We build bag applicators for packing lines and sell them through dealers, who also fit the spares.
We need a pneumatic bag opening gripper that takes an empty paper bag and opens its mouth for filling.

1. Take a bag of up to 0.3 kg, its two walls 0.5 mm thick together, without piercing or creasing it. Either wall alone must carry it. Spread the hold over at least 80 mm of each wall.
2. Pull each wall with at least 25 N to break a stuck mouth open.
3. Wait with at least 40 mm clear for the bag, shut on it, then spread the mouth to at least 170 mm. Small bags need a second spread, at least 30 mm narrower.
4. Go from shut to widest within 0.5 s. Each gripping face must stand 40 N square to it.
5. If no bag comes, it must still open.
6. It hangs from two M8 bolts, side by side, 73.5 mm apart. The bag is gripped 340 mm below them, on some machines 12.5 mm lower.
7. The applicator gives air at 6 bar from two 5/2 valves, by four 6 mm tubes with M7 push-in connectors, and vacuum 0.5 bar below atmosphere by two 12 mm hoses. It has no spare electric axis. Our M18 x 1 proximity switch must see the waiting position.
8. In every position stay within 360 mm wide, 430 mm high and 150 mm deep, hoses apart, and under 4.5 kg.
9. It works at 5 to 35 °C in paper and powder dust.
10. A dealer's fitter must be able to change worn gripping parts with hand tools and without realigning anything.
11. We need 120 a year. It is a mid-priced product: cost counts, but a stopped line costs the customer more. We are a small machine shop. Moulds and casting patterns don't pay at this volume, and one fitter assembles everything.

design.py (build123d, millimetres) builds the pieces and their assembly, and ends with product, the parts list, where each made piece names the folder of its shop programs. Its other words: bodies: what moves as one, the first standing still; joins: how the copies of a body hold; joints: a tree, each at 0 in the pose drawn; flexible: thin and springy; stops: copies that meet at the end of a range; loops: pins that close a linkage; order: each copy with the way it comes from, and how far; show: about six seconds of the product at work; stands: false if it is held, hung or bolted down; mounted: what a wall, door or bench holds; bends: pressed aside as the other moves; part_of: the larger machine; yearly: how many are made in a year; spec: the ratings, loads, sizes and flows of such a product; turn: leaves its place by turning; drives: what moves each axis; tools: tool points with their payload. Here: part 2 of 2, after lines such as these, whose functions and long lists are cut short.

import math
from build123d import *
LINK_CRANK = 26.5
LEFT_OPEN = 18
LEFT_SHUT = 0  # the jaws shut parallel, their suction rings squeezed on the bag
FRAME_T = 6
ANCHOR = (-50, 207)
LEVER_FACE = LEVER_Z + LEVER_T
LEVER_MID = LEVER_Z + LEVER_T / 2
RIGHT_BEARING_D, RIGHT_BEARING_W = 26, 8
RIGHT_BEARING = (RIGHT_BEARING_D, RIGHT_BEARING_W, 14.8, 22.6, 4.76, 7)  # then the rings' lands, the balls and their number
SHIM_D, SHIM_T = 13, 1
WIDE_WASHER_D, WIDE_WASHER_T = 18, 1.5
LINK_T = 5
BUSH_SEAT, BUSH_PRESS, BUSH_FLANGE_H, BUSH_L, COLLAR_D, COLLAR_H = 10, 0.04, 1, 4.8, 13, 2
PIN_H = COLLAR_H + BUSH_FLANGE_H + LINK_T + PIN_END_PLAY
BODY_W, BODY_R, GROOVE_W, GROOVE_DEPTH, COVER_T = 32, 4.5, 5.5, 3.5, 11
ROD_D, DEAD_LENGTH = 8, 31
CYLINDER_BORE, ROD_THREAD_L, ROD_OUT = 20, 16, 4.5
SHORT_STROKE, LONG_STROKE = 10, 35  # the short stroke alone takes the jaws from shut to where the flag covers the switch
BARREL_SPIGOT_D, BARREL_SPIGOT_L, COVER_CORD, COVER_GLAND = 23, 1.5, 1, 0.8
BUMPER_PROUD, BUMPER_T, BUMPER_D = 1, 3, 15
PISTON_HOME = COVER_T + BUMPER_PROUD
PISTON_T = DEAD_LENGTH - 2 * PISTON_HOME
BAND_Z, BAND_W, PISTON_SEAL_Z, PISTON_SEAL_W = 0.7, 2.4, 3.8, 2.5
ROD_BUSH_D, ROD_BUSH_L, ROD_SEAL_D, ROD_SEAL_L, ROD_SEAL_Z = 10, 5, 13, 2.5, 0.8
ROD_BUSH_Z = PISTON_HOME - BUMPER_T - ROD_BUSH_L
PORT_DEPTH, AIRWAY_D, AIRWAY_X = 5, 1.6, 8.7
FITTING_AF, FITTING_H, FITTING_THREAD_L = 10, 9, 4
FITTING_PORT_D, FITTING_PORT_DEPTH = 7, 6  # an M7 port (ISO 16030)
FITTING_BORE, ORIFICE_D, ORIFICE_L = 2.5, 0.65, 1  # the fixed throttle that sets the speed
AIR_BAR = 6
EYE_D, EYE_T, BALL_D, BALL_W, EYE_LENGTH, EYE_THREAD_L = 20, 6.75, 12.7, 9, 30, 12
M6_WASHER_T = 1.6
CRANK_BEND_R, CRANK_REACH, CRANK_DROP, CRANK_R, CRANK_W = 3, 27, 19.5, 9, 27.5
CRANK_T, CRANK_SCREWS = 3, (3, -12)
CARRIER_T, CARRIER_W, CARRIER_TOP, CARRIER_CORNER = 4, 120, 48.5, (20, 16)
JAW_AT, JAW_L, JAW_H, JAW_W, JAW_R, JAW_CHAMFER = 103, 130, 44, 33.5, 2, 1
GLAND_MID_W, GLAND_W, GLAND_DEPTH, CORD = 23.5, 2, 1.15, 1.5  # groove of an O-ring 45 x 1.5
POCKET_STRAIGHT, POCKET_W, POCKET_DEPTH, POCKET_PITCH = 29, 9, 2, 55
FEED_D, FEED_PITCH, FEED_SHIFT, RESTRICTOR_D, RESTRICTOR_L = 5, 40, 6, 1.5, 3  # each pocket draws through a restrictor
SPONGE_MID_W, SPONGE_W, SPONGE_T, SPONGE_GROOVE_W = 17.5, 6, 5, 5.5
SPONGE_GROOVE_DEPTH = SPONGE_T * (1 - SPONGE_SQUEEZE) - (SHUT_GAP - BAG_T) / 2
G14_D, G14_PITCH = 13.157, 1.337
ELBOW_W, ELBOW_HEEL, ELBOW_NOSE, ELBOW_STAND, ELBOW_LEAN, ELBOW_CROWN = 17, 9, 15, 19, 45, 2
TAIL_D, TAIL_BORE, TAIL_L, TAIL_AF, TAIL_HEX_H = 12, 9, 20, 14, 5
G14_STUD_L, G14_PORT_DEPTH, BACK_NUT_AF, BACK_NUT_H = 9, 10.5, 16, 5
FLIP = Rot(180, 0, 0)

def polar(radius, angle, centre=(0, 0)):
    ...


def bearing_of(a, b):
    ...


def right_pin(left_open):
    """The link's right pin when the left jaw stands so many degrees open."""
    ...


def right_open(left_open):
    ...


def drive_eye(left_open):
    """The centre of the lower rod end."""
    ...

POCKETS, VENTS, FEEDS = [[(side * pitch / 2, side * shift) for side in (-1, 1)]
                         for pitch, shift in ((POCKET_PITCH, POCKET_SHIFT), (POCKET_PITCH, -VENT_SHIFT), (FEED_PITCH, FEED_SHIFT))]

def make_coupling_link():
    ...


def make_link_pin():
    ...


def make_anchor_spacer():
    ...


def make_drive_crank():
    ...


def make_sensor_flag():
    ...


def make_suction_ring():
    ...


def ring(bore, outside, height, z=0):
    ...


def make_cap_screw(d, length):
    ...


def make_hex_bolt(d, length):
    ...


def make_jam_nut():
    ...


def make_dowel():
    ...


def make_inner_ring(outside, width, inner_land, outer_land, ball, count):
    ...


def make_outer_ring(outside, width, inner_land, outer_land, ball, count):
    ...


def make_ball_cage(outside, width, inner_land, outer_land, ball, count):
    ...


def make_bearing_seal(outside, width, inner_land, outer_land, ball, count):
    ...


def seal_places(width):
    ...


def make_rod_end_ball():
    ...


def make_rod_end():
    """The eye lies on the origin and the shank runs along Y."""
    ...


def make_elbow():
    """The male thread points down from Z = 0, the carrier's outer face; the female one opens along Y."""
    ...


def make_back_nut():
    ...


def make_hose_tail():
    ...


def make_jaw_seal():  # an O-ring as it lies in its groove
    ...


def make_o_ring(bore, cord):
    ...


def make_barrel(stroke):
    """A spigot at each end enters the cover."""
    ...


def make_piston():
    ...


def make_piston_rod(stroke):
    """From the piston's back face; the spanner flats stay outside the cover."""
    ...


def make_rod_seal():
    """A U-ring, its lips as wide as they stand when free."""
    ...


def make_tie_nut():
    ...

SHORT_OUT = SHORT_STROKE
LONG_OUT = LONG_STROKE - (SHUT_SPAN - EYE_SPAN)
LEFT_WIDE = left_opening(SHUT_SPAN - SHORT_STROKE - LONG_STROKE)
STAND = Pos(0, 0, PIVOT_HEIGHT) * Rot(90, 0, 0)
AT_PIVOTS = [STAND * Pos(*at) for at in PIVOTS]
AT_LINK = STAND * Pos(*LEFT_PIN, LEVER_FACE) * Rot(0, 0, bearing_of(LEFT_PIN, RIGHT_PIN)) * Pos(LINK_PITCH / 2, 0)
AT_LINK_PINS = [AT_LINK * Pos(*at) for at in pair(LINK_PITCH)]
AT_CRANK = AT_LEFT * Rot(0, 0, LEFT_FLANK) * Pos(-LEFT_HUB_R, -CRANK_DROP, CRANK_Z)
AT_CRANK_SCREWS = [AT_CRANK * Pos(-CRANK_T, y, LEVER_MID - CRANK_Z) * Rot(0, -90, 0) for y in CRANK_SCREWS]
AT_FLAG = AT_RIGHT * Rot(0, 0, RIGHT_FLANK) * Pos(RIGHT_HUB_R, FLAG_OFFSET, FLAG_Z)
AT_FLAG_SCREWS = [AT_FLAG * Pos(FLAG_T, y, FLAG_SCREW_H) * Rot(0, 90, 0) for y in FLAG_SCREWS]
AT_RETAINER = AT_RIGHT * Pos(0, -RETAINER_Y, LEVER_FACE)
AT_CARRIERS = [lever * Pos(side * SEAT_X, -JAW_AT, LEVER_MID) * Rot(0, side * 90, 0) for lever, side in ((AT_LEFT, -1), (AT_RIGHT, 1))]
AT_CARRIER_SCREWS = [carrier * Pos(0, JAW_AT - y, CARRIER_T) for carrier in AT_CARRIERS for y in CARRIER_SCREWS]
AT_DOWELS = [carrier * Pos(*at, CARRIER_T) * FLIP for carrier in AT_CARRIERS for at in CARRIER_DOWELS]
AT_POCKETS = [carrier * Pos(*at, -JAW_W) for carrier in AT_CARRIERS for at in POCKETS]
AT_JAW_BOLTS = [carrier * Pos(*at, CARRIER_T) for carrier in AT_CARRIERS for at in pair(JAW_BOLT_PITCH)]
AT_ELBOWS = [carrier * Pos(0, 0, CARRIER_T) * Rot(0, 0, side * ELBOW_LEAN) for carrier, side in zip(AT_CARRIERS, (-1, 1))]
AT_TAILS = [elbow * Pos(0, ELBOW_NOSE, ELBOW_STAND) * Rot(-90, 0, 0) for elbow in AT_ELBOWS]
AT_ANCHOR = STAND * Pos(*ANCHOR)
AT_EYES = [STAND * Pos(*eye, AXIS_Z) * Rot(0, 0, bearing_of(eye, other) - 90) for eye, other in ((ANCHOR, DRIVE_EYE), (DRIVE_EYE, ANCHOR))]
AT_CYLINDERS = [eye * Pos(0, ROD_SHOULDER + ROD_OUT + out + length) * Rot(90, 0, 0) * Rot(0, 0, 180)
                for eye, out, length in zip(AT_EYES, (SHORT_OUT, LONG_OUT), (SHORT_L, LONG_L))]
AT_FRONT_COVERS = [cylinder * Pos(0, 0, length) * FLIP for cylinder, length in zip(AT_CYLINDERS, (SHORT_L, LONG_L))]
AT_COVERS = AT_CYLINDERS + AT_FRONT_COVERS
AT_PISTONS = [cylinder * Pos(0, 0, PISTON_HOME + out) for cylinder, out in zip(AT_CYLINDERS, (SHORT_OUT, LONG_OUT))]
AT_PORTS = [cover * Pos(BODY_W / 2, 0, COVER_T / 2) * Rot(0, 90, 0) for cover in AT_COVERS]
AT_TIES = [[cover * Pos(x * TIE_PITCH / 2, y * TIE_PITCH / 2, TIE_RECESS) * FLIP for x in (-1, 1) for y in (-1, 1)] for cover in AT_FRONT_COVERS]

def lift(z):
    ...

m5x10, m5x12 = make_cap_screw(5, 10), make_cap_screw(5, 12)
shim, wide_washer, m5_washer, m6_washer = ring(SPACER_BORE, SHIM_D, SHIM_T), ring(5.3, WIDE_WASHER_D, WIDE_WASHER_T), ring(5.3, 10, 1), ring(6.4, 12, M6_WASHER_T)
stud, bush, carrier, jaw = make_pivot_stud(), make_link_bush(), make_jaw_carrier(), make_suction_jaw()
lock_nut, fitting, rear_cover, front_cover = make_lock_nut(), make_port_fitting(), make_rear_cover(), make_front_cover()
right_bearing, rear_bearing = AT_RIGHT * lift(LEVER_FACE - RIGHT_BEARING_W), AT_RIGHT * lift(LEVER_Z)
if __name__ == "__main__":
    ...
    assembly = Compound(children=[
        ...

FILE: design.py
        *[right_bearing * lift(z) * shim for z in (-SHIM_T, RIGHT_BEARING_W)],  # Shim
        right_bearing * make_inner_ring(*RIGHT_BEARING),  # Right bearing inner ring-1
        right_bearing * make_outer_ring(*RIGHT_BEARING),  # Right bearing outer ring-1
        right_bearing * make_ball_cage(*RIGHT_BEARING),  # Right bearing balls-1
        *[right_bearing * lift(z) * make_bearing_seal(*RIGHT_BEARING) for z in seal_places(RIGHT_BEARING_W)],  # Right bearing seal
        AT_PIVOTS[1] * lift(LEVER_FACE + SHIM_T) * wide_washer,  # Right pivot washer-1
        *[at * lift(LEVER_FACE + SHIM_T + WIDE_WASHER_T) * m5x10 for at in AT_PIVOTS],  # Pivot screw
        AT_RETAINER * wide_washer,  # Retaining washer-1
        AT_RETAINER * lift(WIDE_WASHER_T) * m5x10,  # Retaining screw-1
        AT_LINK * lift(COLLAR_H + BUSH_FLANGE_H) * make_coupling_link(),  # Coupling link-1
        *[at * lift(COLLAR_H) * bush for at in AT_LINK_PINS],  # Link bush
        *[at * make_link_pin() for at in AT_LINK_PINS],  # Link pin
        *[at * lift(PIN_H) * m5_washer for at in AT_LINK_PINS],  # Link washer
        *[at * lift(PIN_H + 1) * make_cap_screw(5, 20) for at in AT_LINK_PINS],  # Link screw
        AT_FLAG * make_sensor_flag(),  # Sensor flag-1
        *[at * ring(3.2, 7, 0.5) for at in AT_FLAG_SCREWS],  # Flag washer
        *[at * lift(0.5) * make_cap_screw(3, 6) for at in AT_FLAG_SCREWS],  # Flag screw
        AT_CRANK * make_drive_crank(),  # Drive crank-1
        *[at * m5x10 for at in AT_CRANK_SCREWS],  # Crank screw
        *[at * carrier for at in AT_CARRIERS],  # Jaw carrier
        *[at * make_dowel() for at in AT_DOWELS],  # Dowel
        *[at * m5_washer for at in AT_CARRIER_SCREWS],  # Carrier washer
        *[at * lift(1) * m5x12 for at in AT_CARRIER_SCREWS],  # Carrier screw
        *[at * jaw for at in AT_CARRIERS],  # Suction jaw
        *[at * lift(SPONGE_GROOVE_DEPTH - SPONGE_T) * make_suction_ring() for at in AT_POCKETS],  # Suction ring
        *[at * lift(-GLAND_DEPTH / 2) * make_jaw_seal() for at in AT_CARRIERS],  # Chamber O-ring
        *[at * make_hex_bolt(8, 20) for at in AT_JAW_BOLTS],  # Jaw bolt
        *[at * make_elbow() for at in AT_ELBOWS],  # Elbow
        *[at * FLIP * make_back_nut() for at in AT_CARRIERS],  # Back nut
        *[at * make_hose_tail() for at in AT_TAILS],  # Hose tail
        AT_ANCHOR * lift(-FRAME_T - M6_WASHER_T) * FLIP * make_hex_bolt(6, 45),  # Anchor bolt-1
        AT_ANCHOR * lift(-FRAME_T) * FLIP * m6_washer,  # Eye washer-1
        AT_ANCHOR * make_anchor_spacer(),  # Anchor spacer-1
        AT_EYES[0] * lift(BALL_W / 2) * ring(6.4, 18, M6_WASHER_T),  # Anchor washer-1
        AT_EYES[0] * lift(BALL_W / 2 + M6_WASHER_T) * lock_nut,  # Lock nut-1
        AT_CRANK * Pos(-CRANK_REACH, 0, CRANK_T) * make_hex_bolt(6, 20),  # Crank bolt-1
        AT_EYES[1] * FLIP * lift(BALL_W / 2) * lock_nut,  # Lock nut-2
        *[at * make_rod_end_ball() for at in AT_EYES],  # Rod end ball
        *[at * make_rod_end() for at in AT_EYES],  # Rod end
        *[at * Pos(0, EYE_LENGTH) * Rot(-90, 0, 0) * make_jam_nut() for at in AT_EYES],  # Jam nut
        AT_CYLINDERS[0] * lift(COVER_T) * make_barrel(SHORT_STROKE),  # Short barrel-1
        AT_CYLINDERS[1] * lift(COVER_T) * make_barrel(LONG_STROKE),  # Long barrel-1
        AT_CYLINDERS[0] * rear_cover,  # Short rear cover-1
        AT_CYLINDERS[1] * rear_cover,  # Long rear cover-1
        *[at * front_cover for at in AT_FRONT_COVERS],  # Front cover
        *[at * lift(COVER_T - BARREL_SPIGOT_L - COVER_GLAND / 2) * make_o_ring(CYLINDER_BORE + 0.5, COVER_CORD) for at in AT_COVERS],  # Cover O-ring
        *[at * ring(ROD_D + 0.4, BUMPER_D, BUMPER_T, PISTON_HOME - BUMPER_T) for at in AT_COVERS],  # Bumper
        *[at * ring(ROD_D + 0.04, ROD_BUSH_D, ROD_BUSH_L, ROD_BUSH_Z) for at in AT_FRONT_COVERS],  # Rod bush
        *[at * lift(ROD_SEAL_Z) * make_rod_seal() for at in AT_FRONT_COVERS],  # Rod seal
        *[at * make_cap_screw(4, 100) for at in AT_TIES[0]],  # Tie screw
        *[at * make_tie_nut() for at in AT_TIES[1]],  # Tie nut
        AT_PISTONS[0] * make_piston_rod(SHORT_STROKE),  # Short piston rod-1
        AT_PISTONS[1] * make_piston_rod(LONG_STROKE),  # Long piston rod-1
        *[at * make_piston() for at in AT_PISTONS],  # Piston
        *[at * lift(PISTON_SEAL_Z + PISTON_SEAL_W / 2) * make_o_ring(CYLINDER_BORE - 3.7, 2) for at in AT_PISTONS],  # Piston seal
        *[at * ring(12, 18, BAND_W, BAND_Z) for at in AT_PISTONS],  # Piston magnet
        *[at * ring(18, CYLINDER_BORE - 0.06, BAND_W, BAND_Z) for at in AT_PISTONS],  # Guide band
        *[at * fitting for at in AT_PORTS],  # Port fitting
    ])


# ---------------------------------------------------------------- product

def point(place, x=0, y=0, z=0):
    return [round(v, 3) for v in (place * Pos(x, y, z)).position]


def way(place, x=0, y=0, z=1):
    return [round(v, 5) for v in (place * Pos(x, y, z)).position - place.position]


def swing(angle):
    turns = [angle(LEFT_SHUT + (LEFT_WIDE - LEFT_SHUT) * k / 20) - angle(LEFT_OPEN) for k in range(21)]
    return [math.floor(10 * min(turns)) / 10, math.ceil(10 * max(turns)) / 10]


def copies(name, *numbers):
    return [f"{name}-{n}" for n in numbers]


def thread(male, d, pitch, start, end):
    return {"male": male, "d": d, "pitch": pitch, "from": list(start), "to": list(end)}


def put(names, direction=None, travel=30):
    names = [names] if isinstance(names, str) else names
    return {"put": names, "from": direction, "travel": travel} if direction else {"put": names}


def zinc_plated(folder, material="mild steel S235"):
    return {"folder": folder, "material": material, "finish": "zinc steel"}


def cylinder_part(material, finish, grams, **more):
    return {"bought": f"back-to-back compact pneumatic cylinder, 20 mm bore, 8 mm rod, strokes {SHORT_STROKE} and {LONG_STROKE}, double acting, 6 bar",
            "material": material, "finish": finish, "grams": grams, **more}


def bearing_parts(side, name, grams):
    parts = {"inner ring": ("bearing steel 100Cr6", "chrome"), "outer ring": ("bearing steel 100Cr6", "chrome"),
             "balls": ("bearing steel 100Cr6", "chrome"), "seal": ("rubber NBR", "black rubber")}
    return {f"{side} bearing {part}": {"bought": name, "material": material, "finish": finish, "grams": g}
            for (part, (material, finish)), g in zip(parts.items(), grams)}


def bearing_copies(side, n):
    """What turns with the lever."""
    return [f"{side} bearing outer ring-{n}", f"{side} bearing balls-{n}", *copies(f"{side} bearing seal", 2 * n - 1, 2 * n)]


def whole_bearing(side, n):
    return [f"{side} bearing inner ring-{n}", *bearing_copies(side, n)]


def screw(size):
    return {"bought": f"{size} with thread lock", "finish": "zinc steel"}


def rod_threads(stroke):
    shoulder = DEAD_LENGTH + stroke + ROD_OUT - PISTON_HOME
    return [thread(True, 6, 1, (0, 0, shoulder), (0, 0, shoulder + ROD_THREAD_L)), thread(True, 6, 1, (0, 0, 0), (0, 0, PISTON_T))]


def jaw_copies(n):
    both = (2 * n - 1, 2 * n)
    return [*(f"{name}-{n}" for name in ("Jaw carrier", "Suction jaw", "Chamber O-ring", "Elbow", "Back nut", "Hose tail", "Link pin", "Link washer", "Link screw")),
            *copies("Carrier washer", *both), *copies("Carrier screw", *both), *copies("Jaw bolt", *both), *copies("Suction ring", *both), *dowel_copies(n)]


def dowel_copies(n):
    return copies("Dowel", *range(4 * n - 3, 4 * n + 1))


def piston_copies(n):
    return [f"{name}-{n}" for name in ("Piston", "Piston seal", "Piston magnet", "Guide band")]


def jaw_steps(n):
    out, back = way(AT_CARRIERS[n - 1]), way(AT_CARRIERS[n - 1], z=-1)
    return [{"group": f"carrier {n}", "steps": [put(f"Jaw carrier-{n}"), put(dowel_copies(n), out), put(f"Elbow-{n}", out), put(f"Back nut-{n}", back),
                                                put(f"Hose tail-{n}", way(AT_TAILS[n - 1]))]},
            put(f"Suction jaw-{n}"), put(f"Chamber O-ring-{n}", out), put(f"@carrier {n}", out), put(copies("Jaw bolt", 2 * n - 1, 2 * n), out),
            put(copies("Suction ring", 2 * n - 1, 2 * n), back)]


def jaw_fixing(n):
    out, both = way(AT_CARRIERS[n - 1]), (2 * n - 1, 2 * n)
    return [put(f"@jaw {n}", out, 60), put(copies("Carrier washer", *both), out), put(copies("Carrier screw", *both), out)]


FRONT, BACK = way(STAND), way(STAND, z=-1)
ROD_WAY = way(AT_EYES[0], 0, 1, 0)
PORT_THREAD = [thread(False, 5, 0.8, (BODY_W / 2, 0, COVER_T / 2), (BODY_W / 2 - PORT_DEPTH, 0, COVER_T / 2))]
PUSH = round(AIR_BAR / 10 * math.pi / 4 * CYLINDER_BORE**2)
PULL = round(AIR_BAR / 10 * math.pi / 4 * (CYLINDER_BORE**2 - ROD_D**2))
SHORT_IN, SHORT_END = -SHORT_OUT, SHORT_STROKE - SHORT_OUT
LONG_IN, LONG_END = round(-LONG_OUT, 2), round(LONG_STROKE - LONG_OUT, 2)
ALUMINIUM, WHITE, GREY = "aluminium 6063-T6", "#e4e4e6 paint", "#d8d8da paint"
BEARING_6900 = ("sealed ball bearing 6900-2RS, 10 x 22 x 6", (3, 4.6, 1.7, 0.2))
ROD_END = "spherical rod end, M6 female, 6 mm eye"
WIDE_WASHER = {"bought": "hardened washer 5.3 x 18 x 1.5, 45 HRC", "material": "steel C45", "finish": "zinc steel", "grams": 2.7}  # hard, since it spans a 10 mm bore
LARGE_WASHER = {"material": "mild steel S235", "finish": "zinc steel"}
CYLINDER_CASE = ["Short barrel-1", "Long barrel-1", "Short rear cover-1", "Long rear cover-1", *copies("Front cover", 1, 2), *copies("Cover O-ring", 1, 2, 3, 4),
                 *copies("Bumper", 1, 2, 3, 4), *copies("Rod bush", 1, 2), *copies("Rod seal", 1, 2), *copies("Tie screw", 1, 2, 3, 4), *copies("Tie nut", 1, 2, 3, 4)]
SHORT_ROD, LONG_ROD = ["Short piston rod-1", *piston_copies(1)], ["Long piston rod-1", *piston_copies(2)]

product = {
    "name": "Pneumatic bag opening gripper",
    "yearly": 120,
    "part_of": "bag applicator of a packing machine",
    "stands": False,
    "mounted": ["Frame-1"],
    "pieces": {
        "Frame": zinc_plated("frame", "structural steel S355"),
        "Left lever": zinc_plated("left_lever"),
        "Right lever": zinc_plated("right_lever"),
        "Coupling link": zinc_plated("coupling_link"),
        "Drive crank": zinc_plated("drive_crank"),
        "Jaw carrier": {**zinc_plated("jaw_carrier"), "threads": [thread(False, G14_D, G14_PITCH, (0, 0, 0), (0, 0, CARRIER_T))]},
        "Sensor bracket": zinc_plated("sensor_bracket"),
        "Sensor flag": zinc_plated("sensor_flag", "structural steel S355"),
        "Pivot stud": zinc_plated("pivot_stud", "steel C45"),
        "Link pin": zinc_plated("link_pin", "alloy steel 42CrMo4"),
        "Bearing spacer": zinc_plated("bearing_spacer", "free-cutting steel 11SMnPb30"),
        "Anchor spacer": zinc_plated("anchor_spacer", "free-cutting steel 11SMnPb30"),
        "Link bush": {"folder": "link_bush", "material": "phosphor bronze", "finish": "bronze"},
        "Suction jaw": {"folder": "suction_jaw", "material": "acetal (POM)", "finish": "black plastic"},
        "Suction ring": {"folder": "suction_ring", "material": "foam", "finish": "black rubber"},  # closed-cell EPDM sponge, ASTM D1056 2A2, 45 kPa at a quarter's squeeze
        "Nameplate": {"folder": "nameplate", "material": "brass C260", "finish": "brass"},
        "Short barrel": cylinder_part(ALUMINIUM, WHITE, 30),
        "Long barrel": cylinder_part(ALUMINIUM, WHITE, 69),
        "Short rear cover": cylinder_part(ALUMINIUM, GREY, 27, threads=PORT_THREAD),
        "Long rear cover": cylinder_part(ALUMINIUM, GREY, 27, threads=PORT_THREAD),
        "Front cover": cylinder_part(ALUMINIUM, GREY, 22, threads=PORT_THREAD),
        "Cover O-ring": cylinder_part("rubber NBR", "black rubber", 0.1),
        "Bumper": cylinder_part("TPU", "#e8dcb0 plastic", 0.4),  # 80 Shore A
        "Rod bush": cylinder_part("sintered bronze", "bronze", 1.4),
        "Rod seal": cylinder_part("TPU", "green plastic", 0.3),
        "Tie screw": cylinder_part("bolt steel 23MnB4", "zinc steel", 11, threads=[thread(True, 4, 0.7, (0, 0, -80), (0, 0, -100))]),
        "Tie nut": cylinder_part("bolt steel 23MnB4", "zinc steel", 0.7, threads=[thread(False, 4, 0.7, (0, 0, 0), (0, 0, 5))]),
        "Short piston rod": cylinder_part("stainless steel 304", "chrome", 16, threads=rod_threads(SHORT_STROKE)),
        "Long piston rod": cylinder_part("stainless steel 304", "chrome", 26, threads=rod_threads(LONG_STROKE)),
        "Piston": cylinder_part("aluminium 6061-T6", "aluminium", 4, threads=[thread(False, 6, 1, (0, 0, 0), (0, 0, PISTON_T))]),
        "Piston seal": cylinder_part("rubber NBR", "black rubber", 0.2),
        "Piston magnet": cylinder_part("bonded ferrite", "dark grey plastic", 1.2),
        "Guide band": cylinder_part("acetal (POM)", "#e8dcb0 plastic", 0.2),
        "Port fitting": {"bought": f"hexagon restrictor adaptor, fixed {ORIFICE_D} mm orifice, M5 male to M7 female, with thread sealant",
                         "material": "brass C360", "finish": "nickel", "grams": 5,
                         "threads": [thread(True, 5, 0.8, (0, 0, 0), (0, 0, -FITTING_THREAD_L)),
                                     thread(False, FITTING_PORT_D, 1, (0, 0, FITTING_H), (0, 0, FITTING_H - FITTING_PORT_DEPTH))]},
        "Rod end": {"bought": ROD_END, "material": "steel C45", "finish": "zinc steel", "grams": 21,
                    "threads": [thread(False, 6, 1, (0, EYE_LENGTH, 0), (0, EYE_LENGTH - EYE_THREAD_L, 0))]},
        "Rod end ball": {"bought": ROD_END, "material": "bearing steel 100Cr6", "finish": "chrome", "grams": 5},
        "Elbow": {"bought": "brass street elbow G1/4, with thread sealant", "material": "brass CW617N", "finish": "brass", "grams": 50,
                  "threads": [thread(True, G14_D, G14_PITCH, (0, 0, -G14_STUD_L), (0, 0, 6)),
                              thread(False, G14_D, G14_PITCH, (0, ELBOW_NOSE, ELBOW_STAND), (0, ELBOW_NOSE - G14_PORT_DEPTH, ELBOW_STAND))]},
        "Back nut": {"bought": "brass back nut G1/4, 16 across flats, 5 high", "material": "brass C360", "finish": "brass", "grams": 4,
                     "threads": [thread(False, G14_D, G14_PITCH, (0, 0, 0), (0, 0, BACK_NUT_H))]},
        "Hose tail": {"bought": "brass hose tail G1/4 for 12 mm hose, with thread sealant", "material": "brass C360", "finish": "brass", "grams": 17,
                      "threads": [thread(True, G14_D, G14_PITCH, (0, 0, 0), (0, 0, -G14_STUD_L))]},
        "Chamber O-ring": {"bought": "O-ring 45 x 1.5, NBR 70", "material": "rubber NBR", "finish": "black rubber", "grams": 0.3},
        **bearing_parts("Left", *BEARING_6900),
        **bearing_parts("Right rear", *BEARING_6900),
        **bearing_parts("Right", "sealed ball bearing 6000-2RS, 10 x 26 x 8", (5.5, 8.5, 4, 0.3)),
        "Snap ring": {"bought": "snap ring without lugs for a 22 mm bore, 1 mm thick", "material": "spring steel", "finish": "blackened steel", "grams": 0.9, "flexible": True},
        "Shim": {"bought": "shim washer 10 x 13 x 1", "material": "spring steel", "finish": "steel", "grams": 0.4},
        "Drive rivet": {"bought": "round-head grooved pin ISO 8746, 2 x 5", "material": "cold-heading steel C10C", "finish": "zinc steel", "grams": 0.2},
        "Dowel": {"bought": "ISO2338 3x8"},
        "Left pivot washer": WIDE_WASHER,
        "Right pivot washer": WIDE_WASHER,
        "Retaining washer": WIDE_WASHER,
        "Stud washer": WIDE_WASHER,
        "Bracket washer": {**LARGE_WASHER, "bought": "large washer ISO 7093 M4", "grams": 0.8},
        "Anchor washer": {**LARGE_WASHER, "bought": "large washer ISO 7093 M6", "grams": 2.8},
        "Eye washer": {"bought": "ISO7089 M6"},
        "Carrier washer": {"bought": "ISO7089 M5"},
        "Link washer": {"bought": "ISO7089 M5"},
        "Flag washer": {"bought": "ISO7089 M3"},
        "Stud screw": screw("ISO4762 M5x10"),
        "Pivot screw": screw("ISO4762 M5x10"),
        "Retaining screw": screw("ISO4762 M5x10"),
        "Crank screw": screw("ISO4762 M5x10"),
        "Carrier screw": screw("ISO4762 M5x12"),
        "Link screw": screw("ISO4762 M5x20"),
        "Bracket screw": screw("ISO4762 M4x8"),
        "Flag screw": screw("ISO4762 M3x6"),
        "Jaw bolt": {"bought": "ISO4017 M8x20 with nylon locking patch"},
        "Anchor bolt": {"bought": "ISO4017 M6x45 with thread lock"},
        "Crank bolt": {"bought": "ISO4017 M6x20"},
        "Lock nut": {"bought": "ISO7040 M6"},
        "Jam nut": {"bought": "ISO4035 M6 with thread lock"},
    },
    "bodies": {
        "frame": ["Frame-1"],
        "anchor rod": [*SHORT_ROD, "Rod end-1", "Jam nut-1"],
        "cylinders": [*CYLINDER_CASE, *copies("Port fitting", 1, 2, 3, 4)],
        "drive rod": [*LONG_ROD, "Rod end-2", "Jam nut-2"],
        "left jaw": ["Left lever-1", *bearing_copies("Left", 1), *bearing_copies("Left", 2), "Snap ring-1", "Drive crank-1", *copies("Crank screw", 1, 2), "Crank bolt-1",
                     "Rod end ball-2", "Lock nut-2", *jaw_copies(1)],
        "right jaw": ["Right lever-1", *bearing_copies("Right", 1), *bearing_copies("Right rear", 1), "Retaining washer-1", "Retaining screw-1",
                      "Sensor flag-1", *copies("Flag washer", 1, 2), *copies("Flag screw", 1, 2), *jaw_copies(2)],
        "link": ["Coupling link-1", *copies("Link bush", 1, 2)],
    },
    "joins": [
        *[[rivet, "Frame-1", "press"] for rivet in copies("Drive rivet", 1, 2)],
        *[[bush, "Coupling link-1", "press"] for bush in copies("Link bush", 1, 2)],
        *[[outer, "Left lever-1", "press"] for outer in copies("Left bearing outer ring", 1, 2)],
        *[[f"{side} bearing outer ring-1", "Right lever-1", "press"] for side in ("Right", "Right rear")],
        *[[dowel, f"Jaw carrier-{n}", "press"] for n in (1, 2) for dowel in dowel_copies(n)],
        *[[sponge, f"Suction jaw-{n}", "press"] for n in (1, 2) for sponge in copies("Suction ring", 2 * n - 1, 2 * n)],
        ["Snap ring-1", "Left lever-1", "snap"],
        *[[f"Bumper-{n}", cover, "press"] for n, cover in enumerate(["Short rear cover-1", "Long rear cover-1", *copies("Front cover", 1, 2)], 1)],
    ],
    "joints": [
        {"name": "anchor eye", "type": "hinge", "on": "frame", "moves": "anchor rod", "at": point(AT_EYES[0]), "axis": FRONT,
         "range": swing(lambda opening: bearing_of(ANCHOR, drive_eye(opening)))},
        {"name": "short stroke", "type": "slide", "on": "anchor rod", "moves": "cylinders", "at": point(AT_PISTONS[0]), "axis": ROD_WAY, "range": [SHORT_IN, SHORT_END]},
        {"name": "long stroke", "type": "slide", "on": "cylinders", "moves": "drive rod", "at": point(AT_PISTONS[1]), "axis": ROD_WAY, "range": [LONG_IN, LONG_END]},
        {"name": "left pivot", "type": "hinge", "on": "frame", "moves": "left jaw", "at": point(AT_PIVOTS[0], z=LEVER_MID), "axis": FRONT,
         "range": swing(lambda opening: -opening)},
        {"name": "right pivot", "type": "hinge", "on": "frame", "moves": "right jaw", "at": point(AT_PIVOTS[1], z=LEVER_MID), "axis": FRONT,
         "range": swing(right_open)},
        {"name": "link pin", "type": "hinge", "on": "left jaw", "moves": "link", "at": point(AT_LINK_PINS[0], z=PIN_H - LINK_T / 2), "axis": FRONT,
         "range": swing(lambda opening: bearing_of(polar(LINK_CRANK, -opening), right_pin(opening)) + opening)},
    ],
    "loops": [
        {"between": ["drive rod", "left jaw"], "at": point(AT_EYES[1]), "axis": FRONT},
        {"between": ["link", "right jaw"], "at": point(AT_LINK_PINS[1], z=PIN_H - LINK_T / 2), "axis": FRONT},
    ],
    "stops": [
        {"joint": "short stroke", "at": SHORT_IN, "between": ["Piston-1", "Bumper-1"]},
        {"joint": "short stroke", "at": SHORT_END, "between": ["Piston-1", "Bumper-3"]},
        {"joint": "long stroke", "at": LONG_IN, "between": ["Piston-2", "Bumper-2"]},
        {"joint": "long stroke", "at": LONG_END, "between": ["Piston-2", "Bumper-4"]},
    ],
    # Shut, the sponge rings of the two jaws press each other in.
    "bends": [copies("Suction ring", 1, 4), copies("Suction ring", 2, 3)],
    "drives": [
        {"joint": "short stroke", "by": ["Short barrel-1", "Short piston rod-1"], "rated": PULL, "peak": PUSH, "speed": 200},
        {"joint": "long stroke", "by": ["Long barrel-1", "Long piston rod-1"], "rated": PULL, "peak": PUSH, "speed": 200},
    ],
    # One empty bag, which either jaw holds alone.
    "tools": [{"on": f"Suction jaw-{n}", "at": point(at, z=-JAW_W), "payload_kg": 0.3} for n, at in enumerate(AT_CARRIERS, 1)],
    # The gripper carries no electric part; its supplies end at its fittings, and valves, hoses and switches belong to the bag applicator.
    # Air, 6 bar, through a soft-start valve: one 5/2 valve for each cylinder, by 6 mm tubes that end in M7 push-in connectors,
    # to Port fitting-1 and -3 (short) and -2 and -4 (long). The stop button exhausts both cylinders, and the applicator's guard covers the jaws and the link.
    # The orifice in each fitting holds a rod to 200 mm/s out and 170 in. The jaws, 8 kg at the rod, then bring 0.16 J to a bumper of 600 N/mm, which takes 0.3 J.
    # The jaws stand in four places, by their gap: shut (both rods out), 67 (short rod in), 207 (long rod in) and 249 (both in).
    # Shut, they rest on the bag with 37 N each, which squeezes the facing rings by 1.25 and takes up the link's play; the acetal faces stay 2.5 apart.
    # Vacuum, 0.5 bar below the air: one valve for each jaw, by 12 mm hose to its Hose tail. A jaw holds with 44 N, and an uncovered pocket lets in 17 l/min.
    # 24 V: an M18 proximity switch is held in the sensor bracket by its two nuts. The flag stands over it at the gap of 67, where the jaws wait for a bag
    # and where they have parted its walls. Shut and wide open are read from the pistons' magnets, by switches in the barrels' grooves.
    # Torques in N m: M3 0.8, M4 2, M5 5 (link screws 4), M6 6, M8 in acetal 2.5. The link's bushes are greased.
    # Each rear bearing is pressed in by both its rings, over a mandrel that centres the spacer or shim. Each elbow is turned to its lean and locked by its back nut.
    # Last, both rods are run out and turned by their flats until the jaws stand parallel on a 2.5 mm gauge, and the jam nuts are locked.
    "order": [
        put("Frame-1"),
        put("Nameplate-1", FRONT), put(copies("Drive rivet", 1, 2), FRONT),
        put("Sensor bracket-1", FRONT), put(copies("Bracket washer", 1, 2), FRONT), put(copies("Bracket screw", 1, 2), FRONT),
        put(copies("Pivot stud", 1, 2), FRONT), put(copies("Stud washer", 1, 2), BACK), put(copies("Stud screw", 1, 2), BACK),
        put("Eye washer-1", BACK), put("Anchor bolt-1", BACK, 50), put("Anchor spacer-1", FRONT, 45),
        {"group": "left lever", "steps": [
            put("Left lever-1"), put(whole_bearing("Left", 2), BACK), put("Snap ring-1", BACK), put("Bearing spacer-1", BACK), put(whole_bearing("Left", 1), BACK),
            put("Drive crank-1", way(AT_CRANK_SCREWS[0])), put(copies("Crank screw", 1, 2), way(AT_CRANK_SCREWS[0]), 45)]},
        put("@left lever", FRONT, 45), put("Bearing spacer-2", FRONT), put("Left pivot washer-1", FRONT), put("Pivot screw-1", FRONT),
        {"group": "right lever", "steps": [
            put("Right lever-1"), put(whole_bearing("Right", 1), FRONT), put("Retaining washer-1", FRONT), put("Retaining screw-1", FRONT),
            put("Shim-1", BACK), put(whole_bearing("Right rear", 1), BACK),
            put("Sensor flag-1", way(AT_FLAG_SCREWS[0])), put(copies("Flag washer", 1, 2), way(AT_FLAG_SCREWS[0]), 65), put(copies("Flag screw", 1, 2), way(AT_FLAG_SCREWS[0]), 65)]},
        put("@right lever", FRONT), put("Shim-2", FRONT), put("Right pivot washer-1", FRONT), put("Pivot screw-2", FRONT),
        {"group": "cylinders", "steps": [
            put([*CYLINDER_CASE, *SHORT_ROD, *LONG_ROD]),
            put(copies("Port fitting", 1, 3), way(AT_PORTS[0])), put(copies("Port fitting", 2, 4), way(AT_PORTS[1])),
            put("Jam nut-1", way(AT_CYLINDERS[0])), put(["Rod end-1", "Rod end ball-1"], way(AT_CYLINDERS[0])),
            put("Jam nut-2", way(AT_CYLINDERS[1])), put(["Rod end-2", "Rod end ball-2"], way(AT_CYLINDERS[1]))]},
        # The upper eye goes onto the anchor bolt, which stands fast in the frame's thread; then the lower eye swings in behind the crank.
        {**put("@cylinders", FRONT, 45), "turn": {"at": point(AT_EYES[0]), "axis": FRONT, "angle": -8}},
        put("Anchor washer-1", FRONT), put("Lock nut-1", FRONT),
        put("Crank bolt-1", FRONT), {"put": ["Lock nut-2"], "path": [way(STAND, z=-8.5), way(STAND, -20, -40, 0)]},
        {"group": "link", "steps": [put("Coupling link-1"), put(copies("Link bush", 1, 2), BACK)]},
        put(copies("Link pin", 1, 2), FRONT), put("@link", FRONT), put(copies("Link washer", 1, 2), FRONT), put(copies("Link screw", 1, 2), FRONT),
        {"group": "jaw 1", "steps": jaw_steps(1)}, *jaw_fixing(1),
        {"group": "jaw 2", "steps": jaw_steps(2)}, *jaw_fixing(2),
    ],
    # The jaws wait for the bag, shut on it while the vacuum builds, part its walls, and spread its mouth wide.
    "show": [{"move": {"short stroke": short, "long stroke": long}, "seconds": seconds} for short, long, seconds in [
        (SHORT_IN, LONG_END, 0.7), (SHORT_IN, LONG_END, 0.4), (SHORT_END, LONG_END, 0.7), (SHORT_END, LONG_END, 0.5),
        (SHORT_IN, LONG_END, 0.7), (SHORT_IN, LONG_END, 0.3), (SHORT_IN, LONG_IN, 1.4), (0, 0, 1.3)]],
    "spec": {
        "grams": 4100,
        "celsius": [5, 35],
        # Air holds the short cylinder at its end while the long one runs.
        "work": [{"drive": "long stroke", "by": "fluid", "out": "left pivot", "travel": 46, "newtons": 6000, "rated": PULL}],
        "loads": [{"on": f"Suction jaw-{n}", "newtons": 40, "way": way(at), "at": point(at, z=-JAW_W)} for n, at in enumerate(AT_CARRIERS, 1)],
        # The jaws work at 0.5 bar below the air round them, not above it
        "flows": [{"of": "air", "bar": 0.5, "in": point(jaw, *feed, z=POCKET_DEPTH + 1 - JAW_W), "out": point(tail, z=TAIL_L - 1), "bore": RESTRICTOR_D}
                  for jaw, tail in zip(AT_CARRIERS, AT_TAILS) for feed in FEEDS],
    },
}
